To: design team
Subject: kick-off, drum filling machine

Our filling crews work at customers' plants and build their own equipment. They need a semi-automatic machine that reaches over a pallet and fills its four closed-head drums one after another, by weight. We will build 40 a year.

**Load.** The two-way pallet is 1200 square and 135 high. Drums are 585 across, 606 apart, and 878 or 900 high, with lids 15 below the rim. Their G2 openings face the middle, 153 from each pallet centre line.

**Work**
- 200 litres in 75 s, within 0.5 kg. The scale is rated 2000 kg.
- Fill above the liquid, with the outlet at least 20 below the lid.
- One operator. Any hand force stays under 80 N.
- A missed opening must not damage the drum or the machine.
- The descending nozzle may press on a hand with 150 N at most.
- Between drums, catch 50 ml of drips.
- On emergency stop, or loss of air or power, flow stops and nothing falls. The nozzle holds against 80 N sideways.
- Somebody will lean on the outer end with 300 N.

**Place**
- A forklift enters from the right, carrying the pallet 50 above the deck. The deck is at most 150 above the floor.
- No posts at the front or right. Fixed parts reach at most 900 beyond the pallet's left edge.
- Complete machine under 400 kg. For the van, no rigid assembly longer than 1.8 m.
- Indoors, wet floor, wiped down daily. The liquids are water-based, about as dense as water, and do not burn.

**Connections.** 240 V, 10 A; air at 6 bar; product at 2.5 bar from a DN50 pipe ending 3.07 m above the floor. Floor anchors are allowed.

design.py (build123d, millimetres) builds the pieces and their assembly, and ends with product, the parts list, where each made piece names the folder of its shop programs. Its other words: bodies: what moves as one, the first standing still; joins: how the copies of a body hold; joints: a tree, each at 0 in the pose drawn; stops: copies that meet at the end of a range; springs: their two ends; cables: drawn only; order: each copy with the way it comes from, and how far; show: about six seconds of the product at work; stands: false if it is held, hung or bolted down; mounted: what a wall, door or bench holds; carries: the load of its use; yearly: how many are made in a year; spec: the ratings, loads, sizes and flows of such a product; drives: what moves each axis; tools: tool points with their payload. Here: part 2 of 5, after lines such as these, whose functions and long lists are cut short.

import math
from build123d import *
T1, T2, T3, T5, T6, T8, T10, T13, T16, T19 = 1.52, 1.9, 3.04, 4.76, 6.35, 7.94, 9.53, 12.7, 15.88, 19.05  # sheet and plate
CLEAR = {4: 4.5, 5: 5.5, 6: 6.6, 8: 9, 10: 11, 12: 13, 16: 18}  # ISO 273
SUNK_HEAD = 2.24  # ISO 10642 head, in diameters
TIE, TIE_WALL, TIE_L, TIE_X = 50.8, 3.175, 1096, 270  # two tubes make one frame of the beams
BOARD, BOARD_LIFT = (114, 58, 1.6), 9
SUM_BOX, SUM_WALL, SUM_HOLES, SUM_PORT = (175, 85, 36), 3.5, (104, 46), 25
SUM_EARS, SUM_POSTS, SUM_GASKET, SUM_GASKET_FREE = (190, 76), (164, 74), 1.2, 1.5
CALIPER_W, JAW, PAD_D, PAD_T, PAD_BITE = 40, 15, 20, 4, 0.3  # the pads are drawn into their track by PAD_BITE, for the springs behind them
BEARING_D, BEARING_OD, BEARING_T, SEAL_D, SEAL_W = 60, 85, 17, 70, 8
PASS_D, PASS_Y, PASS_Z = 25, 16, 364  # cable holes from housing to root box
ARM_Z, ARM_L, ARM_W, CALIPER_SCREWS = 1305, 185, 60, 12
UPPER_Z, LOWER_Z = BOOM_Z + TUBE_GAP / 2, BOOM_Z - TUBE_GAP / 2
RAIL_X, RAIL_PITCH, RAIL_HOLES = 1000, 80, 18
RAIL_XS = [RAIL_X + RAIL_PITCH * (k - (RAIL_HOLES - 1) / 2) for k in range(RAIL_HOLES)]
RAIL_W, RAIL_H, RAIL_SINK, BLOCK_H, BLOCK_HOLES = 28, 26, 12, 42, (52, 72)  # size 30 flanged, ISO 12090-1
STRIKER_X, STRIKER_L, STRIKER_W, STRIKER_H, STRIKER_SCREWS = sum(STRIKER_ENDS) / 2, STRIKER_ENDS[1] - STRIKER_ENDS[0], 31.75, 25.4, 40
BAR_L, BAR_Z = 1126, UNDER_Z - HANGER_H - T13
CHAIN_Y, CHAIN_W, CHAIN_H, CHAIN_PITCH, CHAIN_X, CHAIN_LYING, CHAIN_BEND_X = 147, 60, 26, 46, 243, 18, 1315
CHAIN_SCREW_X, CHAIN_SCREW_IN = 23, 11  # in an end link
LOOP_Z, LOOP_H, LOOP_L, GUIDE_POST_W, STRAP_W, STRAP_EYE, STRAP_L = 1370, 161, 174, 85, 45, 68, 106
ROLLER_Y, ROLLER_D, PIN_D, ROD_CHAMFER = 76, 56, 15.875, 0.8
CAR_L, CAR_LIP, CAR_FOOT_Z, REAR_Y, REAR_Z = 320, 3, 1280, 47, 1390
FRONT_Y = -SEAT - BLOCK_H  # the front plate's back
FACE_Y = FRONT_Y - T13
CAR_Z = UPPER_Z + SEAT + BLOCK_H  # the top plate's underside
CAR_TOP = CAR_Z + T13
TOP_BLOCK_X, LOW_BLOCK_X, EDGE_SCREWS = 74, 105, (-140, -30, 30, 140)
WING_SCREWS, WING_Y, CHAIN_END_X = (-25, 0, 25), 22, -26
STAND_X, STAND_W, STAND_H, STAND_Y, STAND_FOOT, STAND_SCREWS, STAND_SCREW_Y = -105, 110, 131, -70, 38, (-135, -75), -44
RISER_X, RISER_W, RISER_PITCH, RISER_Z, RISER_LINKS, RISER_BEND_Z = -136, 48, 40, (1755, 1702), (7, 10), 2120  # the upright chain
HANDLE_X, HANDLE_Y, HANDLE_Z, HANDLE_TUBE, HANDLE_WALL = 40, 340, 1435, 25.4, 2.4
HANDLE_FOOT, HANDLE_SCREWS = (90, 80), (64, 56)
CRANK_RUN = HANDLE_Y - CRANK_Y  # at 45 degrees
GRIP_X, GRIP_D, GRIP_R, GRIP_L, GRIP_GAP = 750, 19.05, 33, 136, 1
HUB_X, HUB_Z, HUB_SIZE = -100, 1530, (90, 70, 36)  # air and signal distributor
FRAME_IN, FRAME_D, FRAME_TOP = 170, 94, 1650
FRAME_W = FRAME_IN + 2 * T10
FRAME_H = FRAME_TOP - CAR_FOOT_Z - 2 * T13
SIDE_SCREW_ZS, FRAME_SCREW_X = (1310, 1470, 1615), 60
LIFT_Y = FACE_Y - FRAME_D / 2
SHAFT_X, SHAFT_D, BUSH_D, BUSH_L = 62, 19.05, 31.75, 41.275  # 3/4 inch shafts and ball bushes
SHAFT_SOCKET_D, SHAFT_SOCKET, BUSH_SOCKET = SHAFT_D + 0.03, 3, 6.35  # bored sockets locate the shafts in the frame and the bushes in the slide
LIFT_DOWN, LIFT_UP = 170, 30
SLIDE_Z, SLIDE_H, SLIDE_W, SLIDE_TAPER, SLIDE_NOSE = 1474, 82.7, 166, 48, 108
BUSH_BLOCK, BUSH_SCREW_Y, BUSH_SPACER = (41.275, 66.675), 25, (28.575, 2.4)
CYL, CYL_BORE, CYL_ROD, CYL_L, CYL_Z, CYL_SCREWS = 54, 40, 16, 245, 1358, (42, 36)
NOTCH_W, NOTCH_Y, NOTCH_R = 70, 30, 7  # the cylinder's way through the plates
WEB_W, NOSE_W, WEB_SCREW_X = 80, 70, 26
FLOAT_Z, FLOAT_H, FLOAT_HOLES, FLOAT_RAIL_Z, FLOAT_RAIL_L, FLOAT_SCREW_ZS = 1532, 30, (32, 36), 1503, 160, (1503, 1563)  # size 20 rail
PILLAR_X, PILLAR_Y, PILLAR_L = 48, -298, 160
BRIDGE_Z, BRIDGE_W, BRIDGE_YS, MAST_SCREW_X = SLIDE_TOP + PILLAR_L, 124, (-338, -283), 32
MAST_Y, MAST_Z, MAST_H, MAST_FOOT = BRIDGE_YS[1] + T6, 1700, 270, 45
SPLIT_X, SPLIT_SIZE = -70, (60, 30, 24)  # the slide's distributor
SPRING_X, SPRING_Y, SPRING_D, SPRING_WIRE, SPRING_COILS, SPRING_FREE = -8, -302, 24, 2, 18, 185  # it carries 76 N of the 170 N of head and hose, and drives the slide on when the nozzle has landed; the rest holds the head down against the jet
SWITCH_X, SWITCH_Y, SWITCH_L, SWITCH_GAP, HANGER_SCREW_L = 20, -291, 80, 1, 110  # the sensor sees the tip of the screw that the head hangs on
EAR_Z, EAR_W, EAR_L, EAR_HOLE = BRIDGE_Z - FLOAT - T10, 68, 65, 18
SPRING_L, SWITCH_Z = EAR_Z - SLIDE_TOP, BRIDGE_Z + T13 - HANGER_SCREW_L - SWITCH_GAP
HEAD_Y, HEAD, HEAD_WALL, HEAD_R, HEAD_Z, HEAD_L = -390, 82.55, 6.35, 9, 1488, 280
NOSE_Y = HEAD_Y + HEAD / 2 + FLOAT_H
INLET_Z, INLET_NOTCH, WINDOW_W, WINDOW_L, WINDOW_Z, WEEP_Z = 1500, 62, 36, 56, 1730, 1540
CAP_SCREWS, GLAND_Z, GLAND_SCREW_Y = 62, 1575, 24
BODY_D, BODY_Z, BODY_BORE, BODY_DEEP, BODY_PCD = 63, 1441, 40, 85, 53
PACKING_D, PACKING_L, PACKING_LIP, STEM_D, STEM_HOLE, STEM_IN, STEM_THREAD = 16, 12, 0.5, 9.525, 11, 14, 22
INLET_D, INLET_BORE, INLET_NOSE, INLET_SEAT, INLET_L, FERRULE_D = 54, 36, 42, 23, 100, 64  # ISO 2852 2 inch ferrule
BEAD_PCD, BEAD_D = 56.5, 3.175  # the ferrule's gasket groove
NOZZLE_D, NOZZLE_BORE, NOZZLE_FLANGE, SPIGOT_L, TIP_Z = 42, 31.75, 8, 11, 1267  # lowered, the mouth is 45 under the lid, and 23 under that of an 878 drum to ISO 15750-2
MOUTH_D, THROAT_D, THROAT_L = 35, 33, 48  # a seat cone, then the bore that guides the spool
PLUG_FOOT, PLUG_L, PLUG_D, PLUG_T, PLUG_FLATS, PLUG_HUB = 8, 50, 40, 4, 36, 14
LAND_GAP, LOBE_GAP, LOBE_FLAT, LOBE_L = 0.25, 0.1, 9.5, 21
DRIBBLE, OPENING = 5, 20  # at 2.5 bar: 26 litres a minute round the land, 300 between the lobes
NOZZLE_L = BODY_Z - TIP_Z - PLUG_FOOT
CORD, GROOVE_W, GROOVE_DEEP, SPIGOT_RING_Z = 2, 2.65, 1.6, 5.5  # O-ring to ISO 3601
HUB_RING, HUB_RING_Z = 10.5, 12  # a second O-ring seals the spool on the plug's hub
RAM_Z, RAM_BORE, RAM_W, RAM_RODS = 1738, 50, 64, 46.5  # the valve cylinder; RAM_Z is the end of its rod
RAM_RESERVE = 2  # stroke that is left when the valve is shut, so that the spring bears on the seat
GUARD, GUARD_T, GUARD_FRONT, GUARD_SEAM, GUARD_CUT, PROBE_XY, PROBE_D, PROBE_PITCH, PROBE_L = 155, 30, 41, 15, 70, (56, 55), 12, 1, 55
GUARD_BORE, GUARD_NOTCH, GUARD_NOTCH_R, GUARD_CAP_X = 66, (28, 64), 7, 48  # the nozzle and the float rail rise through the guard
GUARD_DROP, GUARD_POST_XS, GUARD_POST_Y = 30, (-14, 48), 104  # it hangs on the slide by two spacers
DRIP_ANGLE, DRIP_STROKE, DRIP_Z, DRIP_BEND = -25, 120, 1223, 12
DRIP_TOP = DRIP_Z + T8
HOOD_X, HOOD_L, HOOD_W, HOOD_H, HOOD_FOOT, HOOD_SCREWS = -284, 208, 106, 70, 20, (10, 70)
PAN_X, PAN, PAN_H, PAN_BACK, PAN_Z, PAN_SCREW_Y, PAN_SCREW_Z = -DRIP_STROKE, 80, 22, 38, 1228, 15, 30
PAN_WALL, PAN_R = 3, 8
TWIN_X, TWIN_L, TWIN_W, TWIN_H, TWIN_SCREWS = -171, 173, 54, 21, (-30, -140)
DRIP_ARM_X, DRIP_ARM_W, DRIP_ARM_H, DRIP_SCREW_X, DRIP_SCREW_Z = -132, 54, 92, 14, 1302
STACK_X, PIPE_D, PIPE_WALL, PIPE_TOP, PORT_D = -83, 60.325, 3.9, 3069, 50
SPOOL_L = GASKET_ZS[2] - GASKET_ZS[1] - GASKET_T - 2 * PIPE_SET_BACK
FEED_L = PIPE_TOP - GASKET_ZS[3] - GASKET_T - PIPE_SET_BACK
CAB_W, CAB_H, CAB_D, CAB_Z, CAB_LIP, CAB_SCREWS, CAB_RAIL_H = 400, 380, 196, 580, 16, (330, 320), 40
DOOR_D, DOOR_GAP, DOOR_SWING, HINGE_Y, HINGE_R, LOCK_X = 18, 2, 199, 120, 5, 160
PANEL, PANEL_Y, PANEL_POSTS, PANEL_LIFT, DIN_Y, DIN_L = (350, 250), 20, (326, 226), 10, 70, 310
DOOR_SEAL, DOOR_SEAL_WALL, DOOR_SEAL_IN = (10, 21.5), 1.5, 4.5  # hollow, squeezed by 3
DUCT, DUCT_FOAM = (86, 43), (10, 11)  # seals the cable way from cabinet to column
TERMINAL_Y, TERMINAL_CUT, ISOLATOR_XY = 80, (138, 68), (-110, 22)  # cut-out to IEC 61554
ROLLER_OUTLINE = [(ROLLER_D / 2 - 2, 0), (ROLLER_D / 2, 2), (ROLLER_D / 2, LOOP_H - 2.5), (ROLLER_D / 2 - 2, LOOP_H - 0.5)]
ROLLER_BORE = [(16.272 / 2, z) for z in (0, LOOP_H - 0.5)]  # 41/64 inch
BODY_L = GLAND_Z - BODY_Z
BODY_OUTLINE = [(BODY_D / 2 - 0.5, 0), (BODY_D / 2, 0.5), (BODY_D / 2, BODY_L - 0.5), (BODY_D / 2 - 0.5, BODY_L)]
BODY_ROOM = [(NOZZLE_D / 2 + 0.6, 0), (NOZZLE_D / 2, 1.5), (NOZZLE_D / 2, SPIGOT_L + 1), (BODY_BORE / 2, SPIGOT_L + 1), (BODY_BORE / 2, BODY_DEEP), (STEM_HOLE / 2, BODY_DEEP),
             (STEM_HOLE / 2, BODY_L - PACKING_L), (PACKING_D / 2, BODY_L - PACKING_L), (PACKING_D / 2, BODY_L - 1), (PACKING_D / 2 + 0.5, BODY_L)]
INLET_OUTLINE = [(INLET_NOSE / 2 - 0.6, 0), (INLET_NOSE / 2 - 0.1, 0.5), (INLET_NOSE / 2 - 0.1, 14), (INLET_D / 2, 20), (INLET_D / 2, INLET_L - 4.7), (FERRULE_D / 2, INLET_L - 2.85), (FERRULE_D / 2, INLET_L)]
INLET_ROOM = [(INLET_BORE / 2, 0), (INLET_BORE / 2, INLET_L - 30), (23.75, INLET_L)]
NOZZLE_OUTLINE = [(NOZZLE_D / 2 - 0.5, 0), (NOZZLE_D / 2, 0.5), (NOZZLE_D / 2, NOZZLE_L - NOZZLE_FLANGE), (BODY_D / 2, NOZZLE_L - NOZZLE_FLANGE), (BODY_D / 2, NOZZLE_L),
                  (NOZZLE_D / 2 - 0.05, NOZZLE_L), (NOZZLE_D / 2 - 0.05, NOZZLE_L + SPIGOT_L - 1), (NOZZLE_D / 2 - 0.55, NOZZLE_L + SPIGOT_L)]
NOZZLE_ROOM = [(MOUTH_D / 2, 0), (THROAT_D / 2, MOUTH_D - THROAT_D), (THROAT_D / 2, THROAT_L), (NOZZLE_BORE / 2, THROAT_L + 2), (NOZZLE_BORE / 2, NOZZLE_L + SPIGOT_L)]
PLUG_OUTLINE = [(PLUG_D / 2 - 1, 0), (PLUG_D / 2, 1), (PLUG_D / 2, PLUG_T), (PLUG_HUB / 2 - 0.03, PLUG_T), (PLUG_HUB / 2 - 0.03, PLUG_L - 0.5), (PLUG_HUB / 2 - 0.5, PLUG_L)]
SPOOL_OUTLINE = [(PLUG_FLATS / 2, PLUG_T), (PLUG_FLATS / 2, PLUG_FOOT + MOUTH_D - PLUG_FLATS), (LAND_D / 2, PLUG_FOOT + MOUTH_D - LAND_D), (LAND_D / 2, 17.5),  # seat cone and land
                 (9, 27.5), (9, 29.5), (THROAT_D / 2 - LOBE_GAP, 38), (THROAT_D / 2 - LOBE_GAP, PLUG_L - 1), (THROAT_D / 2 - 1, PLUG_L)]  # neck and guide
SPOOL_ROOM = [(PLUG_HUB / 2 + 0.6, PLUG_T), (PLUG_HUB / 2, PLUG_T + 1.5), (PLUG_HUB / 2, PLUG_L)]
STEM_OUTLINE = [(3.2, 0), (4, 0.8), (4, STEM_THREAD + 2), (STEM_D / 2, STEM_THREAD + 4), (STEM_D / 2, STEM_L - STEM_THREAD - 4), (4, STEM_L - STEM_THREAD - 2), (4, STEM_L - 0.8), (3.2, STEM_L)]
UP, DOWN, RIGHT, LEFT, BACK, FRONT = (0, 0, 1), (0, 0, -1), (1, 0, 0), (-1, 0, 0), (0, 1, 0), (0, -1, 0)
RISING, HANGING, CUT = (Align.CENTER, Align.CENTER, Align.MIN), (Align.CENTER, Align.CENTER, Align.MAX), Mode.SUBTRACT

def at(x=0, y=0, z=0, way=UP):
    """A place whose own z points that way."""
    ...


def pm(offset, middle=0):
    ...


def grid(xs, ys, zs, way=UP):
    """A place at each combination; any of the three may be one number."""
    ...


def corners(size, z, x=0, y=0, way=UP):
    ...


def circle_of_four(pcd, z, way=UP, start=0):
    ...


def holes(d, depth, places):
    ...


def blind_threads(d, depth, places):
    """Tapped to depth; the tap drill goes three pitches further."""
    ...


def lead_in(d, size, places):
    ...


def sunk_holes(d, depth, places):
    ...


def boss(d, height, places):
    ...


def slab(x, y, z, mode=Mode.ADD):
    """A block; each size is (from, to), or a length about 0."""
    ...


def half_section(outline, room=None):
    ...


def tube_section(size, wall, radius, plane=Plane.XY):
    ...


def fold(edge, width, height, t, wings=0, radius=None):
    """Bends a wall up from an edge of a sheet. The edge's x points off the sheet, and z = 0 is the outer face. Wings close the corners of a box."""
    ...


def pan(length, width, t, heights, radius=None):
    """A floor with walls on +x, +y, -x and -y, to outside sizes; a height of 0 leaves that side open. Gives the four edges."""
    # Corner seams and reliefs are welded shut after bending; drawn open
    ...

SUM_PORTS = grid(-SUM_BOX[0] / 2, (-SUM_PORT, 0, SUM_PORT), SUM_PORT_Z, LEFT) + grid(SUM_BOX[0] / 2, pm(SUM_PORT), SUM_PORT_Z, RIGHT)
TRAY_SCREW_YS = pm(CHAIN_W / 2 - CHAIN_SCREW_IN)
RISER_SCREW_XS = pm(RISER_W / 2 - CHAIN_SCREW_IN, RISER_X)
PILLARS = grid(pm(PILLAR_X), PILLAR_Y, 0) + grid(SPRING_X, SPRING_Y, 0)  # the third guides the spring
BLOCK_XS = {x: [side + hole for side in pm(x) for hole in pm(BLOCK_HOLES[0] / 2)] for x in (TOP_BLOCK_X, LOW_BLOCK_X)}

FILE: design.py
def make_hose_roller():
    with BuildPart() as roller:
        revolve(half_section(ROLLER_OUTLINE, ROLLER_BORE), Axis.Z)
    return roller.part


def tapped_rod(d, length):
    with BuildPart() as rod:
        with BuildSketch():
            Circle(d / 2)
        extrude(amount=length)
        chamfer(rod.edges().filter_by(GeomType.CIRCLE), ROD_CHAMFER)
        blind_threads(8, 18, [at(z=length), at(way=DOWN)])
    return rod.part


def make_roller_axle():
    return tapped_rod(PIN_D, LOOP_H)


# ================================================================ carriage
def make_carriage_top():
    with BuildPart() as plate:
        slab(CAR_L, (FACE_Y - CAR_LIP, REAR_Y + T13 + CAR_LIP), (0, T13))
        fillet(plate.edges().filter_by(Axis.Z), 2)
        sunk_holes(10, T13, grid(BLOCK_XS[TOP_BLOCK_X], pm(BLOCK_HOLES[1] / 2), T13))
        sunk_holes(6, T13, grid(EDGE_SCREWS, (FRONT_Y - T13 / 2, REAR_Y + T13 / 2), T13))
        holes(6, T13, grid(WING_SCREWS, WING_Y, T13) + grid(STAND_SCREWS, STAND_SCREW_Y, T13))
    return plate.part


def make_carriage_front():  # y = 0 is its lower edge, z = T13 its front
    with BuildPart() as plate:
        height = CAR_Z - CAR_FOOT_Z
        slab(CAR_L, (0, height), (0, T13))
        sunk_holes(10, T13, grid(BLOCK_XS[LOW_BLOCK_X], pm(BLOCK_HOLES[1] / 2, LOWER_Z - CAR_FOOT_Z), T13))
        sunk_holes(6, T13, grid(0, pm(CALIPER_SCREWS, BAR_Z + T13 / 2 - CAR_FOOT_Z), T13))
        sunk_holes(8, T13, grid(pm(STRIKER_SCREWS, STRIKER_X), UPPER_Z - CAR_FOOT_Z, T13))
        holes(CLEAR[6], T13, grid(pm(FRAME_SCREW_X), (T13 / 2, FRAME_H + 1.5 * T13), T13))
        holes(CLEAR[4], T13, grid(pm((FRAME_IN + T10) / 2), [z - CAR_FOOT_Z for z in SIDE_SCREW_ZS], T13))
        holes(6, T13, grid(pm(DRIP_SCREW_X, DRIP_ARM_X), DRIP_SCREW_Z - CAR_FOOT_Z, T13))
        blind_threads(6, 14, grid(EDGE_SCREWS, height, T13 / 2, BACK))
    return plate.part


def make_striker():
    with BuildPart() as bar:
        with BuildSketch(Plane.YZ):
            Rectangle(STRIKER_W, STRIKER_H)
        extrude(amount=STRIKER_L / 2, both=True)
        blind_threads(8, 16, grid(pm(STRIKER_SCREWS), -STRIKER_W / 2, 0, FRONT))
    return bar.part


def make_carriage_rear():  # y = 0 is its lower edge, z = 0 its back
    with BuildPart() as plate:
        height = CAR_Z - REAR_Z
        slab(CAR_L, (0, height), (0, T13))
        holes(6, T13, corners(HANDLE_SCREWS, T13, HANDLE_X, HANDLE_Z - REAR_Z))
        holes(4, T13, grid(pm(HUB_SIZE[0] / 2 - 6, HUB_X), HUB_Z - REAR_Z, T13))
        blind_threads(6, 14, grid(EDGE_SCREWS, height, T13 / 2, BACK))
    return plate.part


def make_chain_wing():
    with BuildPart() as wing:
        near, far = pm(CHAIN_W / 2, CHAIN_Y)
        with BuildSketch() as outline:
            Polygon((-45, 5), (45, 5), (45, 45), (20, near), (20, far), (-50, far), (-160, near + 10), (-160, 70), (-45, 70), align=None)
            fillet(outline.vertices(), 4)
        extrude(amount=T6)
        holes(CLEAR[6], T6, grid(WING_SCREWS, WING_Y, T6))
        holes(4, T6, grid(CHAIN_END_X + CHAIN_SCREW_X, [CHAIN_Y + y for y in TRAY_SCREW_YS], T6))
    return wing.part


def make_chain_stand():  # y = 0 is the face that takes the chain
    with BuildPart() as stand:
        slab(STAND_W, (6 + T5, STAND_FOOT), (0, T5))
        fold(Pos(0, 6 + T5) * Rot(0, 0, -90), STAND_W, STAND_H, T5, radius=6)
        holes(CLEAR[6], T5, grid([x - STAND_X for x in STAND_SCREWS], STAND_SCREW_Y - STAND_Y, T5))
        holes(4, T5, grid([x - STAND_X for x in RISER_SCREW_XS], 0, RISER_Z[0] + CHAIN_SCREW_X - CAR_TOP, FRONT))
    return stand.part


def make_handle_foot():
    with BuildPart() as foot:
        with BuildSketch():
            RectangleRounded(*HANDLE_FOOT, 6)
        extrude(amount=T5)
        holes(CLEAR[6], T5, corners(HANDLE_SCREWS, T5) + grid(0, 0, T5))  # the middle one vents the tube
    return foot.part


def mitred_tube(length, start, end):
    with BuildPart() as tube:
        extrude(tube_section(HANDLE_TUBE, HANDLE_WALL, 2 * HANDLE_WALL, Plane.YZ.offset(-HANDLE_TUBE)), amount=length + 2 * HANDLE_TUBE)
        for x, mitre, keep in ((0, start, Keep.TOP), (length, end, Keep.BOTTOM)):
            split(bisect_by=Plane((x, 0, 0), z_dir=(1, -math.tan(math.radians(mitre)), 0)), keep=keep)
    return tube.part


CRANK_CUT = (CRANK_RUN * math.sqrt(2), -45, 22.5)
PUSH_ROD_CUT = (GRIP_X - GRIP_D / 2 - T3 - HANDLE_X - CRANK_RUN, -22.5, 0)


def make_handle_crank():
    return mitred_tube(*CRANK_CUT)


def make_push_rod():
    return mitred_tube(*PUSH_ROD_CUT)


def make_push_rod_cap():
    with BuildPart() as cap:
        with BuildSketch():
            RectangleRounded(HANDLE_TUBE, HANDLE_TUBE, 2 * HANDLE_WALL)
        extrude(amount=T3)
    return cap.part


def make_handle_loop():  # its two ends meet in the weld to the push rod's cap
    with BuildPart() as loop:
        with BuildLine(Plane.XZ):
            Line((0, GRIP_GAP / 2), (0, GRIP_L / 2))
            CenterArc((GRIP_R, GRIP_L / 2), GRIP_R, 180, -180)
            Line((2 * GRIP_R, GRIP_L / 2), (2 * GRIP_R, -GRIP_L / 2))
            CenterArc((GRIP_R, -GRIP_L / 2), GRIP_R, 0, -180)
            Line((0, -GRIP_L / 2), (0, -GRIP_GAP / 2))
        with BuildSketch(Plane.XY.offset(GRIP_GAP / 2)):
            Circle(GRIP_D / 2)
            Circle(GRIP_D / 2 - HANDLE_WALL, mode=CUT)
        sweep()
    return loop.part


# ================================================================ lift
def frame_end():
    slab(FRAME_W, FRAME_D, (0, T13))
    sunk_holes(8, T13, grid(pm(SHAFT_X), 0, T13))
    holes(SHAFT_SOCKET_D, SHAFT_SOCKET, grid(pm(SHAFT_X), 0, 0, DOWN))
    blind_threads(6, 14, grid(pm(FRAME_SCREW_X), FRAME_D / 2, T13 / 2, BACK))


def make_lift_top():
    with BuildPart() as plate:
        frame_end()
        holes(CLEAR[12], T13, grid(0, 0, T13))
    return plate.part


def make_lift_bottom():  # built upside down
    with BuildPart() as plate:
        frame_end()
        with BuildSketch():  # the cylinder sinks through this notch
            with Locations((0, NOTCH_Y)):
                RectangleRounded(NOTCH_W, FRAME_D, NOTCH_R, align=(Align.CENTER, Align.MAX))
        extrude(amount=T13, mode=CUT)
    return plate.part


def make_lift_side():
    with BuildPart() as plate:
        slab(FRAME_D, (0, FRAME_H), (0, T10))
        blind_threads(4, 10, grid(FRAME_D / 2, [z - CAR_FOOT_Z - T13 for z in SIDE_SCREW_ZS], T10 / 2, RIGHT))
    return plate.part


def make_lift_shaft():
    return tapped_rod(SHAFT_D, FRAME_H + 2 * SHAFT_SOCKET)


def make_bush_block():
    with BuildPart() as block:
        with BuildSketch():
            Rectangle(*BUSH_BLOCK)
            Circle(BUSH_D / 2, mode=CUT)
        extrude(amount=SLIDE_H)
        lead_in(BUSH_D, 0.5, grid(0, 0, SLIDE_H))
        blind_threads(6, 14, grid(0, pm(BUSH_SCREW_Y), SLIDE_H) + grid(0, pm(BUSH_SCREW_Y), 0, DOWN))
    return block.part


def make_bush_spacer():
    return round_tube(*BUSH_SPACER, T13)


SLIDE_SCREWS = grid(pm(SHAFT_X), pm(BUSH_SCREW_Y), T10) + grid(pm(WEB_SCREW_X), -(CYL + T16) / 2, T10) + grid(pm(WEB_SCREW_X), NOSE_Y + T16 / 2 - LIFT_Y, T10)


def slide_plate():
    nose, back = NOSE_Y - LIFT_Y, FRAME_D / 2 - 4
    with BuildSketch() as outline:
        Polygon((SLIDE_W / 2, back), (-SLIDE_W / 2, back), (-SLIDE_W / 2, nose + SLIDE_TAPER), (-SLIDE_NOSE / 2, nose), (SLIDE_NOSE / 2, nose), (SLIDE_W / 2, nose + SLIDE_TAPER), align=None)
        RectangleRounded(NOTCH_W, CYL + 0.5, NOTCH_R, mode=CUT)
    extrude(outline.sketch, amount=T10)
    holes(SHAFT_D + 2.95, T10, grid(pm(SHAFT_X), 0, T10))
    holes(BUSH_D, BUSH_SOCKET, grid(pm(SHAFT_X), 0, 0, DOWN))
    holes(PASS_D, T10, grid(0, -88, T10))  # tubes and leads
    sunk_holes(6, T10, SLIDE_SCREWS)


def make_upper_slide_plate():
    with BuildPart() as plate:
        slide_plate()
        sunk_holes(8, T10, [p * at(0, -LIFT_Y, 0, DOWN) for p in PILLARS])
        holes(PROBE_D, T10, grid(SWITCH_X, SWITCH_Y - LIFT_Y, T10))  # M12x1
    return plate.part


def make_lower_slide_plate():  # built upside down
    with BuildPart() as plate:
        slide_plate()
        holes(6, T10, grid([-x for x in GUARD_POST_XS], HEAD_Y + GUARD_POST_Y - LIFT_Y, T10))
    return plate.part


def slide_web(width, screw, pattern, raised=0):
    with BuildPart() as web:
        slab(width, SLIDE_H, (0, T16))
        holes(CLEAR[screw], T16, corners(pattern, T16, 0, raised))
        blind_threads(6, 12, grid(pm(WEB_SCREW_X), SLIDE_H / 2, T16 / 2, BACK) + grid(pm(WEB_SCREW_X), -SLIDE_H / 2, T16 / 2, FRONT))
    return web.part


def make_cylinder_web():
    return slide_web(WEB_W, 6, CYL_SCREWS)


def make_nose_web():
    return slide_web(NOSE_W, 5, FLOAT_HOLES, FLOAT_Z - SLIDE_MIDDLE)


def make_pillar():
    return tapped_rod(PIN_D, PILLAR_L)


def make_bridge():  # its origin lies between the pillars
    with BuildPart() as bridge:
        front, back = [y - PILLAR_Y for y in BRIDGE_YS]
        slab(BRIDGE_W, (front, back), (0, T13))
        chamfer(bridge.edges().filter_by(Axis.Z).group_by(Axis.Y)[0], 22)
        sunk_holes(8, T13, [p * Pos(0, -PILLAR_Y, T13) for p in PILLARS])
        holes(CLEAR[8], T13, grid(SWITCH_X, SWITCH_Y - PILLAR_Y, T13))
        blind_threads(6, 16, grid(pm(MAST_SCREW_X), back, T13 / 2, BACK))
    return bridge.part


def make_chain_mast():  # y = 0 is its lower edge
    with BuildPart() as mast:
        left, right = pm(RISER_W / 2, RISER_X)
        with BuildSketch() as outline:
            Polygon((left, 0), (MAST_SCREW_X + 10, 0), (MAST_SCREW_X + 10, MAST_FOOT), (right, MAST_FOOT), (right, MAST_H), (left, MAST_H), align=None)
            fillet(outline.vertices(), 3)
        extrude(amount=T6)
        holes(CLEAR[6], T6, grid(pm(MAST_SCREW_X), BRIDGE_Z + T13 / 2 - MAST_Z, T6))
        holes(4, T6, grid(RISER_SCREW_XS, RISER_Z[1] + CHAIN_SCREW_X - MAST_Z, T6))
        holes(4, T6, grid(pm(SPLIT_SIZE[0] / 2 - 6, SPLIT_X), MAST_FOOT / 2, T6))
    return mast.part


def make_float_spring():
    with BuildPart() as spring:
        with BuildSketch():
            Circle(SPRING_D / 2)
            Circle(SPRING_D / 2 - SPRING_WIRE, mode=CUT)
        extrude(amount=SPRING_L)
    return spring.part


def round_tube(d, wall, length):
    with BuildPart() as tube:
        with BuildSketch():
            Circle(d / 2)
            Circle(d / 2 - wall, mode=CUT)
        extrude(amount=length)
    return tube.part


# ================================================================ head
def make_head_tube():
    with BuildPart() as tube:
        extrude(tube_section(HEAD, HEAD_WALL, HEAD_R), amount=HEAD_L)
        with BuildSketch(Plane.YZ):  # the inlet's notch
            SlotCenterToCenter(2 * (INLET_Z - HEAD_Z), INLET_NOTCH, rotation=90)
        extrude(amount=-HEAD, mode=CUT)
        with BuildSketch(Plane.YZ):  # windows on the rod's joint and on the valve body
            SlotCenterToCenter(2 * (WEEP_Z - HEAD_Z), WINDOW_W, rotation=90)
            with Locations((0, WINDOW_Z - HEAD_Z)):
                SlotOverall(WINDOW_L, WINDOW_W, rotation=90)
        extrude(amount=HEAD, mode=CUT)
        sunk_holes(5, HEAD_WALL, GLAND_SCREWS)
        holes(5, HEAD_WALL, grid(0, HEAD / 2, [z - HEAD_Z for z in FLOAT_SCREW_ZS], BACK))
    return tube.part


GLAND_SCREWS = [p for x, way in zip(pm(HEAD / 2), (LEFT, RIGHT)) for p in grid(x, pm(GLAND_SCREW_Y), GLAND_Z + T13 / 2 - HEAD_Z, way)]


def make_head_cap():
    with BuildPart() as cap:
        with BuildSketch():
            RectangleRounded(HEAD, HEAD, HEAD_R)
            Circle(PASS_D / 2, mode=CUT)
        extrude(amount=T10)
        holes(5, T10, corners([CAP_SCREWS] * 2, T10))
    return cap.part


def make_head_ear():  # y = 0 lies on the head tube
    with BuildPart() as ear:
        slab(EAR_W, (0, EAR_L), (0, T10))
        fillet(ear.edges().filter_by(Axis.Z).group_by(Axis.Y)[-1], 12)
        holes(EAR_HOLE, T10, grid(SPRING_X, SPRING_Y - HEAD_Y - HEAD / 2, T10))
        holes(8, T10, grid(SWITCH_X, SWITCH_Y - HEAD_Y - HEAD / 2, T10))
    return ear.part


def make_gland_plate():
    with BuildPart() as plate:
        size = HEAD - 2 * HEAD_WALL - 0.4
        with BuildSketch():
            RectangleRounded(size, size, 4)
        extrude(amount=T13)
        holes(STEM_HOLE, T13, grid(0, 0, T13))
        holes(CLEAR[5], T13, circle_of_four(BODY_PCD, T13))
        blind_threads(5, 14, grid(-size / 2, pm(GLAND_SCREW_Y), T13 / 2, LEFT) + grid(size / 2, pm(GLAND_SCREW_Y), T13 / 2, RIGHT))
    return plate.part


def make_valve_body():
    with BuildPart() as body:
        revolve(half_section(BODY_OUTLINE, BODY_ROOM), Axis.Z)
        side = grid(-BODY_D / 2, 0, INLET_Z - BODY_Z, LEFT)
        holes(INLET_NOSE, BODY_D / 2 - INLET_SEAT, side)
        holes(INLET_BORE, BODY_D / 2 - 5, side)
        blind_threads(5, 14, circle_of_four(BODY_PCD, BODY_L) + circle_of_four(BODY_PCD, 0, DOWN, 45))
    return body.part


def make_inlet_stub():
    with BuildPart() as stub:
        revolve(half_section(INLET_OUTLINE, INLET_ROOM), Axis.Z)
        with Locations((0, 0, INLET_L)):
            Torus(BEAD_PCD / 2, BEAD_D / 2, mode=CUT)
    return stub.part


def ring_groove(bore, z):
    revolve(half_section([(bore / 2 + 1, v) for v in pm(GROOVE_W / 2, z)], [(bore / 2 - GROOVE_DEEP, v) for v in pm(GROOVE_W / 2, z)]), Axis.Z, mode=CUT)


def make_nozzle():
    with BuildPart() as nozzle:
        revolve(half_section(NOZZLE_OUTLINE, NOZZLE_ROOM), Axis.Z)
        ring_groove(NOZZLE_D, NOZZLE_L + SPIGOT_RING_Z)
        holes(CLEAR[5], NOZZLE_FLANGE, circle_of_four(BODY_PCD, NOZZLE_L, start=45))
    return nozzle.part


def make_valve_plug():
    with BuildPart() as plug:
        revolve(half_section(PLUG_OUTLINE), Axis.Z)
        ring_groove(PLUG_HUB, HUB_RING_Z)
        slab(2 * PLUG_D, PLUG_FLATS, (0, PLUG_L), Mode.INTERSECT)  # for a spanner
        blind_threads(8, STEM_IN + 2, grid(0, 0, PLUG_L))
    return plug.part


def make_valve_spool():  # shut in between the plug's foot and a washer; its three lobes never leave the throat
    with BuildPart() as spool:
        revolve(half_section(SPOOL_OUTLINE, SPOOL_ROOM), Axis.Z)
        with BuildSketch(Plane.XY.offset(PLUG_L)):
            Circle(THROAT_D)
            RegularPolygon(LOBE_FLAT, 3, major_radius=False, mode=CUT)
        extrude(amount=-LOBE_L, mode=CUT)
    return spool.part


def make_valve_rod():  # M8 at both ends
    with BuildPart() as rod:
        revolve(half_section(STEM_OUTLINE), Axis.Z)
    return rod.part


def guard_half(keep):
    with BuildSketch() as outline:
        with Locations((0, GUARD / 2 - GUARD_FRONT)):
            RectangleRounded(GUARD, GUARD, 2)
        with Locations(Rot(0, 0, DRIP_ANGLE) * Pos(-GUARD_CUT, 0)):  # this corner is cut back to pass the drip tray
            Rectangle(GUARD, 3 * GUARD, align=(Align.MAX, Align.CENTER), mode=CUT)
        Circle(GUARD_BORE / 2, mode=CUT)
        RectangleRounded(*GUARD_NOTCH, GUARD_NOTCH_R, align=(Align.CENTER, Align.MIN), mode=CUT)
        with Locations((0, GUARD_SEAM)):
            Rectangle(2 * GUARD, GUARD, align=(Align.CENTER, keep), mode=Mode.INTERSECT)
    extrude(outline.sketch, amount=GUARD_T)


def make_guard_plate():
    with BuildPart() as plate:
        guard_half(Align.MIN)
        holes(CLEAR[6], GUARD_T, grid(GUARD_POST_XS, GUARD_POST_Y, GUARD_T))
        holes(PROBE_D, GUARD_T, grid(*PROBE_XY, GUARD_T))  # M12x1
        blind_threads(6, 16, grid(pm(GUARD_CAP_X), GUARD_SEAM, GUARD_T / 2, FRONT))
    return plate.part


def make_guard_cap():  # it comes off for washing round the nozzle
    with BuildPart() as cap:
        guard_half(Align.MAX)
        sunk_holes(6, GUARD_FRONT + GUARD_SEAM, grid(pm(GUARD_CAP_X), -GUARD_FRONT, GUARD_T / 2, FRONT))
    return cap.part


# ================================================================ drip catcher
HOOD_SCREW_Y = HOOD_W / 2 + HOOD_FOOT - 8


def make_drip_arm():  # its origin lies on the nozzle's line
    with BuildPart() as arm:
        turn = Rot(0, 0, DRIP_ANGLE)
        left, right = pm(DRIP_ARM_W / 2, DRIP_ARM_X)
        root, tail = FACE_Y - HEAD_Y - DRIP_BEND - T8, HOOD_X - HOOD_L / 2
        floor = [(HOOD_X - 20, HOOD_W / 2 + HOOD_FOOT), (tail, HOOD_W / 2 + HOOD_FOOT), (tail, -HOOD_W / 2), (TWIN_X, -HOOD_W / 2), (TWIN_X, HOOD_W / 2)]
        with BuildSketch():
            Polygon((right, root), (left, root), (left, root - 50), *[tuple((turn * Pos(*p)).position)[:2] for p in floor], (right, root - 120), align=None)
        extrude(amount=T8)
        fold(Pos(DRIP_ARM_X, root) * Rot(0, 0, 90), DRIP_ARM_W, DRIP_ARM_H, T8, radius=DRIP_BEND)
        holes(CLEAR[6], T8, grid(pm(DRIP_SCREW_X, DRIP_ARM_X), FACE_Y - HEAD_Y, DRIP_SCREW_Z - DRIP_Z, BACK))
        holes(4, T8, [turn * p for p in grid([TWIN_X + x for x in TWIN_SCREWS], 0, T8) + grid([HOOD_X + x for x in HOOD_SCREWS], HOOD_SCREW_Y, T8)])
    return arm.part


def make_drip_hood():  # built open side up
    with BuildPart() as hood:
        edges = pan(HOOD_L, HOOD_W, T1, [0, HOOD_H, HOOD_H - 12, HOOD_H - 2 * T1])  # the tubes pass under the end wall
        fold(edges[3] * Pos(T1, 0, HOOD_H - 2 * T1) * Rot(0, -90, 0) * Rot(180, 0, 0), HOOD_L - 2 * T1, HOOD_FOOT, T1)
        holes(CLEAR[4], T1, grid(HOOD_SCREWS, -HOOD_SCREW_Y, HOOD_H))
    return hood.part


def make_drip_tray():  # without seams; it holds 0.1 litre, and comes off by two thumb screws
    with BuildPart() as tray:
        with BuildSketch():
            RectangleRounded(PAN, PAN, 2)
        extrude(amount=PAN_BACK)
        slab((PAN_WALL - PAN / 2, PAN / 2), PAN, (PAN_H, PAN_BACK), CUT)
        with BuildSketch(Plane.XY.offset(PAN_WALL)):
            RectangleRounded(PAN - 2 * PAN_WALL, PAN - 2 * PAN_WALL, PAN_R)
        extrude(amount=PAN_H, mode=CUT)
        holes(CLEAR[4], PAN_WALL, grid(-PAN / 2, pm(PAN_SCREW_Y), PAN_SCREW_Z, LEFT))
    return tray.part


# ================================================================ supply
def make_feed_pipe():
    return round_tube(PIPE_D, PIPE_WALL, FEED_L)


def make_spool_pipe():
    return round_tube(PIPE_D, PIPE_WALL, SPOOL_L)


# ================================================================ bought: fasteners
KEY = {4: 3, 5: 4, 6: 5, 8: 6, 10: 8, 12: 10}
SMALL_KEY = {4: 2.5, 5: 3, 6: 4, 8: 5, 10: 6}
CAP_HEAD = {4: 7, 5: 8.5, 6: 10, 8: 13, 10: 16, 12: 18}
FLATS = {4: 7, 5: 8, 6: 10, 8: 13, 12: 18, 16: 24}

SCREWS = {  # A2-70, set with medium thread locker, which also keeps them from galling
    "Cell screw": ("ISO4762", 12, 50), "Summing lid screw": ("ISO7380", 4, 12), "Cabinet screw": ("ISO4762", 8, 12), "Panel screw": ("ISO4762", 5, 12),
    "Top-hat rail screw": ("ISO7380", 4, 8), "Island screw": ("ISO4762", 4, 12), "Air unit screw": ("ISO4762", 6, 12), "Cam screw": ("ISO7380", 5, 10),
    "Cup screw": ("ISO4762", 6, 25), "Swing caliper screw": ("ISO4762", 6, 25), "Housing lid screw": ("ISO7380", 5, 16), "Root lid screw": ("ISO7380", 5, 10),
    "Root screw": ("ISO10642", 10, 30), "Rail screw": ("ISO4762", 8, 25), "Tip screw": ("ISO10642", 8, 25), "Bar screw": ("ISO4762", 6, 55),
    "Button lid screw": ("ISO7380", 5, 10), "Guide screw": ("ISO10642", 6, 16), "Axle screw": ("ISO10642", 8, 25), "Keeper screw": ("ISO7380", 5, 12),
    "Block screw": ("ISO10642", 10, 25), "Travel caliper screw": ("ISO10642", 6, 25), "Carriage screw": ("ISO10642", 6, 25), "Frame screw": ("ISO4762", 6, 25),
    "Side screw": ("ISO4762", 4, 20), "Shaft screw": ("ISO10642", 8, 25), "Slide screw": ("ISO10642", 6, 20), "Cylinder screw": ("ISO4762", 6, 25),
    "Pillar screw": ("ISO10642", 8, 25), "Bridge screw": ("ISO10642", 8, 25), "Float block screw": ("ISO4762", 5, 22), "Float rail screw": ("ISO4762", 5, 16),
    "Hanger screw": ("ISO4762", 8, HANGER_SCREW_L), "Gland screw": ("ISO10642", 5, 16), "Body screw": ("ISO4762", 5, 25), "Nozzle screw": ("ISO4762", 5, 20),
    "Cap screw": ("ISO4762", 5, 16), "Bracket screw": ("ISO4762", 6, 16), "Handle screw": ("ISO4762", 6, 16), "Mast screw": ("ISO4762", 6, 20),
    "Distributor screw": ("ISO4762", 4, 12), "Chain screw": ("ISO7380", 4, 8), "Drip arm screw": ("ISO4762", 6, 20), "Drip cylinder screw": ("ISO4762", 4, 25),
    "Hood screw": ("ISO7380", 4, 8), "Flange bolt": ("ISO4017", 16, 55), "Actuator bolt": ("ISO4017", 8, 25),
    "Pilot screw": ("ISO4762", 5, 35), "Stop screw": ("ISO7380", 6, 16), "Striker screw": ("ISO10642", 8, 25), "Guard screw": ("ISO4762", 6, 80),
    "Guard cap screw": ("ISO10642", 6, 70), "Summing box screw": ("ISO7380", 4, 8), "Board screw": ("ISO7380", 4, 8),
}


def hexagon(flats, z, height, mode=Mode.ADD):
    with BuildSketch(Plane.XY.offset(z)) as outline:
        RegularPolygon(flats / 2, 6, major_radius=False)
    extrude(outline.sketch, amount=height, mode=mode)


def make_screw(kind, d, length):
    shank = [(d / 2 - 0.6, -length), (d / 2, 0.6 - length)]
    with BuildPart() as screw:
        if kind == "ISO4762":
            r = CAP_HEAD[d] / 2
            revolve(half_section(shank + [(d / 2, 0), (r, 0), (r, 0.9 * d), (r - 0.1 * d, d)]), Axis.Z)
            hexagon(KEY[d], d, -0.55 * d, CUT)
        elif kind == "ISO7380":
            revolve(half_section(shank + [(d / 2, 0), (0.95 * d, 0), (0.95 * d, 0.08 * d), (0.86 * d, 0.22 * d), (0.38 * d, 0.55 * d)]), Axis.Z)
            hexagon(SMALL_KEY[d], 0.55 * d, -0.35 * d, CUT)
        elif kind == "ISO10642":
            revolve(half_section(shank + [(d / 2, (1 - SUNK_HEAD) * d / 2), (SUNK_HEAD * d / 2, 0)]), Axis.Z)
            hexagon(SMALL_KEY[d], 0, -0.4 * d, CUT)
        else:
            revolve(half_section(shank + [(d / 2, 0)]), Axis.Z)
            hexagon(FLATS[d], 0, {8: 5.3, 16: 10}[d])
    return screw.part


def make_nut(d, flats, height):
    with BuildPart() as nut:
        hexagon(flats, 0, height)
        Hole(d / 2)
    return nut.part


def make_lock_nut():  # ISO 7040 M12
    with BuildPart() as nut:
        hexagon(FLATS[12], 0, 10.8)
        with Locations((0, 0, 10.8)):
            Cone(8.45, 7.2, 3.6, align=RISING)
        Hole(6)
    return nut.part


def make_hex_post(d, length, stud):
    with BuildPart() as post:
        hexagon(FLATS[d], 0, length)
        boss(d, stud, [at(way=DOWN)])
        holes(d, min(length - 1.5, 12), [at(z=length)])
    return post.part


def make_clinch_stud(d, length):
    with BuildPart() as stud:
        boss(d, length, [at()])
    return stud.part


def make_thumb_screw():  # DIN 464 M4 x 10
    with BuildPart() as screw:
        revolve(half_section([(1.6, -10), (2, -9.6), (2, 0), (4, 0), (4, 6), (8, 6), (8, 9.1), (7.6, 9.5)]), Axis.Z)
        with Locations((0, 0, 8)), PolarLocations(8, 24):
            Box(0.6, 0.6, 4, rotation=(0, 0, 45), mode=CUT)
    return screw.part


def make_buffer(d, height, stud, stud_length):
    with BuildPart() as buffer:
        boss(d, height, [at()])
        fillet(buffer.edges().sort_by(Axis.Z)[-1], 2)
        boss(stud, stud_length, [at(way=DOWN)])
    return buffer.part


# ================================================================ bought: bearings, guides, brakes
def make_bearing_outer_ring():
    with BuildPart() as ring:
        revolve(half_section([(BEARING_OD / 2 - 1, 0), (BEARING_OD / 2, 1), (BEARING_OD / 2, 14)], [(38.4, 0), (41.5, 14)]), Axis.Z)
    return ring.part


def make_bearing_inner_ring():
    apex, lean, reach, rollers = -173.42, 11.63, 179.5, 30
    with BuildPart() as ring:
        revolve(half_section([(34.4, 0), (34.4, 2.5), (33.6, 2.5), (35.7, 13.5), (37.6, 13.5), (37.6, BEARING_T)],
                             [(BEARING_D / 2, 0), (BEARING_D / 2, BEARING_T - 1), (BEARING_D / 2 + 1, BEARING_T)]), Axis.Z)
        with Locations(*[Rot(0, 0, 360 * k / rollers + 6) * Pos(0, 0, apex) * Rot(0, lean, 0) * Pos(0, 0, reach) for k in range(rollers)]):
            Cone(2.67, 2.83, 10.5)
    return ring.part


def make_pivot_seal():
    with BuildPart() as seal:
        r = SEAL_D / 2
        revolve(half_section([(r + 7, 0), (r + 7.6, 1), (r + 7.6, 7), (r + 7, SEAL_W), (r + 5.4, SEAL_W), (r + 5.4, 2.2), (r + 2.6, 2.2), (r + 2.9, 7.6)],
                             [(r + 1.7, 0), (r + 1.5, 2.2), (r, 5.8), (r + 1.8, 7.6)]), Axis.Z)
    return seal.part


def make_spindle_nut():  # DIN 981 KM12, with a locking insert
    with BuildPart() as nut:
        revolve(half_section([(36.5, 0), (40, 2), (40, 16)], [(BEARING_D / 2, 0), (BEARING_D / 2, 16)]), Axis.Z)
        with PolarLocations(40, 4):
            Box(6, 7, 34, mode=CUT)
    return nut.part


def rail_section(width, height, play=0):
    w, waist = width / 2 + play, 0.366 * width + play
    half = [(w, -play), (w, 0.45 * height), (waist, 0.58 * height), (waist, 0.68 * height), (w, 0.8 * height), (w, 0.95 * height + play), (w - 0.05 * height, height + play)]
    with BuildSketch(Plane.YZ) as section:
        Polygon(*half, *[(-y, z) for y, z in half[::-1]], align=None)
    return section.sketch


def make_boom_rail():
    with BuildPart() as rail:
        extrude(rail_section(RAIL_W, RAIL_H), amount=RAIL_PITCH * RAIL_HOLES / 2, both=True)
        with Locations(*grid([x - RAIL_X for x in RAIL_XS], 0, RAIL_H)):
            CounterBoreHole(CLEAR[8] / 2, 7, RAIL_SINK)
    return rail.part


def make_boom_block():
    with BuildPart() as block:
        slab(70, 58, (6, BLOCK_H))
        slab(70, 90, (BLOCK_H - 16, BLOCK_H))
        slab(97.4, 56, (6, BLOCK_H - 2))  # end caps with wipers
        boss(7, 12, [at(48, 0, BLOCK_H - 8, RIGHT)])  # grease nipple
        extrude(rail_section(RAIL_W, RAIL_H, 0.04), amount=50, both=True, mode=CUT)
        holes(10, 16, corners(BLOCK_HOLES, BLOCK_H))
    return block.part


def make_float_rail():
    with BuildPart() as rail:
        extrude(rail_section(20, 17.5), amount=FLOAT_RAIL_L / 2, both=True)
        with Locations(*grid([z - FLOAT_RAIL_Z for z in FLOAT_SCREW_ZS], 0, 17.5)):
            CounterBoreHole(3, 4.75, 8.5)
    return rail.part


def make_float_block():
    with BuildPart() as block:
        slab(50.5, 44, (4.6, FLOAT_H))
        slab(77.5, 42, (4.6, FLOAT_H - 1.5))
        extrude(rail_section(20, 17.5, 0.04), amount=40, both=True, mode=CUT)
        holes(5, 7.5, corners(FLOAT_HOLES[::-1], FLOAT_H))
    return block.part


def make_caliper(track, reach, chamber):  # it hangs from z = 0; each pad has a spring and an air chamber of its own, which lifts it 1.5 off the track
    with BuildPart() as caliper:
        gap = track + 2 * (PAD_T - PAD_BITE)
        slab(gap + 2 * JAW, CALIPER_W, (-reach - 12, 0))
        slab(gap, CALIPER_W, (-reach - 12, -20), CUT)
        boss(*chamber, [at(x, 0, -reach, way) for x, way in zip(pm(gap / 2 + JAW), (LEFT, RIGHT))])
        holes(6, 15, grid(pm(CALIPER_SCREWS), 0, 0))
    return caliper.part


def make_brake_pad():
    with BuildPart() as pad:
        boss(PAD_D, PAD_T, [at()])
    return pad.part


# ================================================================ bought: air
PORT, PISTON, RAM_L, CHECK_L = 9.73, 20, 137, 36  # G1/8; the piston's length; the heights of the valve cylinder and the check valve
LIFT_PORTS, RAM_PORTS = (8, CYL_L - 8), (72, RAM_L - 10)


def make_lift_cylinder():
    with BuildPart() as body:
        slab(CYL, CYL, (0, CYL_L))
        chamfer(body.edges().filter_by(Axis.Z), 1.5)
        holes(CYL_BORE, LIFT_DOWN + LIFT_UP + PISTON, [at(z=CYL_L - 13)])
        holes(CYL_ROD + 0.1, 13, [at(z=CYL_L)])
        holes(6, 11, grid(pm(CYL_SCREWS[0] / 2), -CYL / 2, pm(CYL_SCREWS[1] / 2, SLIDE_Z + SLIDE_H / 2 - CYL_Z), FRONT))
        holes(PORT, 6, grid(0, -CYL / 2, LIFT_PORTS, FRONT))
        slab((CYL / 2 - 5, CYL / 2), 5, (0, CYL_L), CUT)  # sensor slot
    return body.part


def make_lift_piston():  # z = 0 is the rod's shoulder
    with BuildPart() as piston:
        length = FRAME_TOP - T13 - CYL_Z - 12 - LIFT_UP
        boss(12, 28, [at()])
        boss(CYL_ROD, length, [at(way=DOWN)])
        boss(CYL_BORE - 0.1, PISTON, [at(z=-length)])
    return piston.part


def make_reed_switch():
    with BuildPart() as switch:
        slab((-5, 1), 5, 25)
    return switch.part


def make_valve_cylinder():
    with BuildPart() as body:
        with BuildSketch():
            RectangleRounded(HEAD - 4, HEAD - 4, 5)
        extrude(amount=7)
        for z, height in ((7, 16), (RAM_L - 20, 20)):
            with BuildSketch(Plane.XY.offset(z)):
                RectangleRounded(RAM_W, RAM_W, 16)
            extrude(amount=height)
        boss(RAM_BORE + 5, RAM_L - 1, [at()])
        slab(20, (0, RAM_W / 2), pm(9, RAM_PORTS[0]))
        boss(6, RAM_L, corners([RAM_RODS] * 2, 4))  # tie rods
        boss(PASS_D - 0.4, 4, [at(way=DOWN)])
        holes(RAM_BORE, RAM_RESERVE + OPENING + PISTON, [at(z=60 + RAM_RESERVE)])
        holes(CYL_ROD + 0.1, 30, [at(z=26)])
        holes(CLEAR[5], 7, corners([CAP_SCREWS] * 2, 7))
        holes(PORT, 6, grid(0, RAM_W / 2, RAM_PORTS, BACK))
    return body.part


def make_valve_piston():  # z = 0 is the rod's end
    with BuildPart() as piston:
        length = HEAD_Z + HEAD_L + T10 + 60 - RAM_Z
        boss(CYL_ROD, length, [at()])
        boss(RAM_BORE - 0.1, PISTON, [at(z=length, way=DOWN)])
        for y in pm(CYL_ROD / 2):  # spanner flats
            slab(CYL_ROD, pm(1.5, y), (0, 8), CUT)
        holes(8, STEM_IN + 2, [at(way=DOWN)])
    return piston.part


def make_drip_cylinder():
    with BuildPart() as body:
        slab((-TWIN_L, 0), TWIN_W, (0, TWIN_H))
        holes(8.1, 40, grid(0, pm(14), TWIN_H / 2, RIGHT))
        holes(16, DRIP_STROKE + 10, grid(-35, pm(14), TWIN_H / 2, RIGHT))
        holes(CLEAR[4], TWIN_H, grid(TWIN_SCREWS, 0, TWIN_H))
    return body.part


TWIN_FACE, TWIN_TAP_Z = PAN_X - PAN / 2 - TWIN_X, PAN_Z + PAN_SCREW_Z - DRIP_TOP


def make_drip_piston():
    with BuildPart() as piston:
        slab((2, TWIN_FACE), TWIN_W, (1, TWIN_TAP_Z + 6))
        tails = grid(-35 - DRIP_STROKE - 10, pm(14), TWIN_H / 2, RIGHT)
        boss(8, DRIP_STROKE + 48, tails)
        boss(15.9, 10, tails)
        holes(4, TWIN_FACE - 2, grid(TWIN_FACE, pm(PAN_SCREW_Y), TWIN_TAP_Z, RIGHT))
    return piston.part


def make_air_elbow(piloted=False):  # the tube leaves along +x, a pilot tube along +z
    with BuildPart() as elbow:
        boss(PORT, 5, [at(way=DOWN)])
        hexagon(13, 0, 5)
        boss(11, CHECK_L if piloted else 20, [at()])
        boss(10, 18, [at(z=13, way=RIGHT)])
        holes(4, 18, [at(18, 0, 13, RIGHT)])
        holes(5, 21, [at(z=-5, way=DOWN)])
        if piloted:
            holes(4, 12, [at(z=CHECK_L)])
    return elbow.part


def make_breather():
    with BuildPart() as breather:
        boss(PORT, 5, [at(way=DOWN)])
        hexagon(13, 0, 5)
        with Locations((0, 0, 5)):
            Cone(5.5, 4, 10, align=RISING)
        holes(5, 18, [at(z=-5, way=DOWN)])
    return breather.part


def make_manifold(size, stations):  # a ported block with two fixing ears
    with BuildPart() as block:
        length, width, height = size
        slab(length, width, (0, 5))
        slab(length - 24, width, (0, height - 6))
        with Locations((0, 0, height)):
            with GridLocations((length - 24) / stations, 1, stations, 1):
                Box((length - 24) / stations - 2, width - 6, 6, align=HANGING)
        holes(CLEAR[4], 5, grid(pm(length / 2 - 6), 0, 5))
    return block.part


def make_air_unit():  # dump valve, filter-regulator and pressure switch; y is up
    with BuildPart() as unit:
        slab(110, 40, (0, 5))
        slab(70, 44, (0, 52))
        boss(36, 95, [at(0, 0, 30, FRONT)])
        boss(30, 65, [at(0, 0, 30, BACK)])
        boss(40, 66, [at()])
        slab((17, 35), (0, 62), (15, 45))  # the dump valve's coil
        slab((-35, -17), (0, 55), (15, 45))  # pressure switch
        holes(CLEAR[6], 5, grid(pm(45), 0, 5))
    return unit.part


# ================================================================ bought: electrics
def make_chain_run(width, pitch, links):  # the end link, open on top, and the links that stay straight behind it
    with BuildPart() as chain:
        slab((0, links * pitch), width, (0, CHAIN_H))
        slab((0, links * pitch), width - 10, (2, CHAIN_H - 2), CUT)
        slab((0, pitch - 8), width - 10, (2, CHAIN_H), CUT)
        joints = [k * pitch for k in range(1, links)]
        if joints:
            with Locations(*grid(joints, 0, 0)):
                Box(pitch / 3, width - 10, CHAIN_H, align=RISING, mode=CUT)
            holes(CHAIN_H - 12, 1, grid(joints, -width / 2, CHAIN_H / 2, FRONT) + grid(joints, width / 2, CHAIN_H / 2, BACK))
        holes(CLEAR[4], 2, grid(CHAIN_SCREW_X, pm(width / 2 - CHAIN_SCREW_IN), 2))
    return chain.part


def make_operator(kind):
    with BuildPart() as head:
        boss(22, 16, [at(way=DOWN)])
        boss(29.5, 9, [at()])
        if kind == "button":
            boss(25, 15, [at()])
            fillet(head.edges().sort_by(Axis.Z)[-1], 3)
        elif kind == "selector":
            boss(25, 14, [at()])
            slab(8, 28, (9, 27))
        else:
            revolve(half_section([(10, 9), (10, 20), (24, 20), (24, 28), (19, 33), (8, 35)]), Axis.Z)
    return head.part


def make_contact_block():
    with BuildPart() as block:
        boss(30, 16, [at(way=DOWN)])
        slab(28, 36, (-48, -16))
        holes(22, 16, [at()])
    return block.part


def make_sensor(length):  # z = 0 is the sensing face
    with BuildPart() as sensor:
        boss(PROBE_D, length - 6, [at(way=DOWN)])
        boss(9, length, [at(way=DOWN)])
    return sensor.part


def make_top_hat_rail():  # EN 60715 TH35-7.5
    with BuildPart() as rail:
        slab(DIN_L, 27, (0, 7.5))
        slab(DIN_L, 35, (6.5, 7.5))
        slab(DIN_L, 25, (1, 7.5), CUT)
        holes(CLEAR[4], 1, grid(pm(DIN_L / 2 - 10), 0, 1))
    return rail.part


MODULES = {"Circuit breaker": (-122, 36, 70), "Power supply": (-82, 40, 100), "PLC": (-5, 110, 75), "Safety relay": (64, 22.5, 110), "Terminal row": (108, 62, 45)}  # x, width, depth


def make_module(width, depth):
    with BuildPart() as module:
        slab(width, 90, (4, depth - 14))
        slab(width, 45, (4, depth))
        slab(width, 35.1, (6.45, 7.5), CUT)
        slab(width, 34, (4, 7.5), CUT)  # the catches grip behind the rail's lips
    return module.part


def make_weighing_terminal():
    with BuildPart() as terminal:
        slab(160, 90, (0, 6))
        slab(120, (-5, 32), (5, 6), CUT)
        boss(12, 7, grid([-50, -25, 0, 25, 50], -25, 0))
        slab(TERMINAL_CUT[0] - 0.4, TERMINAL_CUT[1] - 0.4, (-60, 0))
        slab(TERMINAL_CUT[0] + 1, 20, (-T1 - 6, -T1))  # spring catches
    return terminal.part


def make_cable_gland(d, flats, height, bore):
    with BuildPart() as gland:
        revolve(half_section([(d / 2, -8), (d / 2, 5.5), (0.55 * flats, 5.5), (0.55 * flats, height - 6), (0.4 * flats, height)]), Axis.Z)
        hexagon(flats, 0, 3.5)
        Hole(bore / 2)
    return gland.part


def summing_outline(rim=False):
    with BuildSketch() as outline:
        RectangleRounded(*SUM_BOX[:2], 5)
        if rim:  # the lid's screws stand in its corners, outside the sealed room
            Rectangle(SUM_BOX[0] - 2 * SUM_WALL, 2 * SUM_POSTS[1] - SUM_BOX[1], mode=CUT)
            Rectangle(2 * SUM_POSTS[0] - SUM_BOX[0], SUM_BOX[1] - 2 * SUM_WALL, mode=CUT)
    return outline.sketch


def make_summing_box():
    with BuildPart() as box:
        slab(SUM_EARS[0] + 12, SUM_BOX[1], (0, SUM_WALL))
        extrude(summing_outline(True), amount=SUM_BOX[2])
        boss(8, BOARD_LIFT, corners(SUM_HOLES, 0))
        holes(4, BOARD_LIFT - 1.5, corners(SUM_HOLES, BOARD_LIFT))
        holes(4, 10, corners(SUM_POSTS, SUM_BOX[2]))
        holes(12, SUM_WALL, SUM_PORTS)
        holes(CLEAR[4], SUM_WALL, corners(SUM_EARS, SUM_WALL))
    return box.part


def make_summing_cover(t, rim=False):  # the lid, or its gasket
    with BuildPart() as cover:
        extrude(summing_outline(rim), amount=t)
        holes(CLEAR[4], t, corners(SUM_POSTS, t))
    return cover.part


def make_tie_plug():
    with BuildPart() as plug:
        with BuildSketch():
            RectangleRounded(TIE, TIE, 2 * TIE_WALL)
        extrude(amount=4)
        extrude(tube_section(TIE - 2 * TIE_WALL + 0.06, 2, TIE_WALL), amount=-14)
    return plug.part


def make_cable_bush():
    with BuildPart() as bush:
        r = PASS_D / 2
        revolve(half_section([(r - 0.5, -6.2), (r + 0.3, -4), (r, -3.8), (r + 0.3, -1.5), (r, -1.3), (r, 0), (r + 1.5, 0), (r + 1.5, 1.5)], [(r - 1.2, -6.2), (r - 1.2, 0.5), (r - 0.2, 1.5)]), Axis.Z)
    return bush.part


def make_cable_clip(r):
    with BuildPart() as clip:
        slab((-r, 2 - r), 2 * r - 1.5, 2.5 * r)
        Cylinder(r - 0.5, 12)
        Hole(r - 2.5)
    return clip.part


def make_strip_frame(length, width, strip, height):
    with BuildPart() as frame:
        with BuildSketch():
            Rectangle(length, width)
            Rectangle(length - 2 * strip, width - 2 * strip, mode=CUT)
        extrude(amount=height)
    return frame.part


def make_duct_gasket():
    with BuildPart() as gasket:
        strip, height = DUCT_FOAM
        slab(DUCT[0], (-DUCT[1], 0), (0, height))
        slab(DUCT[0] - 2 * strip, (strip - DUCT[1], 0), (0, height), CUT)
    return gasket.part


def make_door_gasket():
    outside = [size - 2 * DOOR_SEAL_IN for size in (CAB_W, CAB_H)]
    with BuildPart() as gasket:
        add(make_strip_frame(*outside, *DOOR_SEAL))
        with Locations((0, 0, DOOR_SEAL_WALL)):
            add(make_strip_frame(*[size - 2 * DOOR_SEAL_WALL for size in (*outside, *DOOR_SEAL)]), mode=CUT)
    return gasket.part


def make_hinge_leaf(side):  # -1: the cabinet's half with the pin; 1: the door's half. The pin runs along y
    with BuildPart() as leaf:
        slab((0, HINGE_R), (0, side * 25), (side * 1, side * 15))
        boss(2 * HINGE_R - 0.2, 25, [at(way=BACK if side > 0 else FRONT)])
        if side < 0:
            boss(5, 20, [at(way=BACK)])
        else:
            holes(5.1, 21, [at(way=FRONT)])
    return leaf.part


LOCK_DEEP = DOOR_D + DOOR_GAP + T1


def make_lock_housing():
    with BuildPart() as housing:
        revolve(half_section([(11, 0.1 - LOCK_DEEP), (11, 0), (14, 0), (13, 5)], [(6, 0.1 - LOCK_DEEP), (6, -6), (8.5, -6), (8.5, 5)]), Axis.Z)
    return housing.part
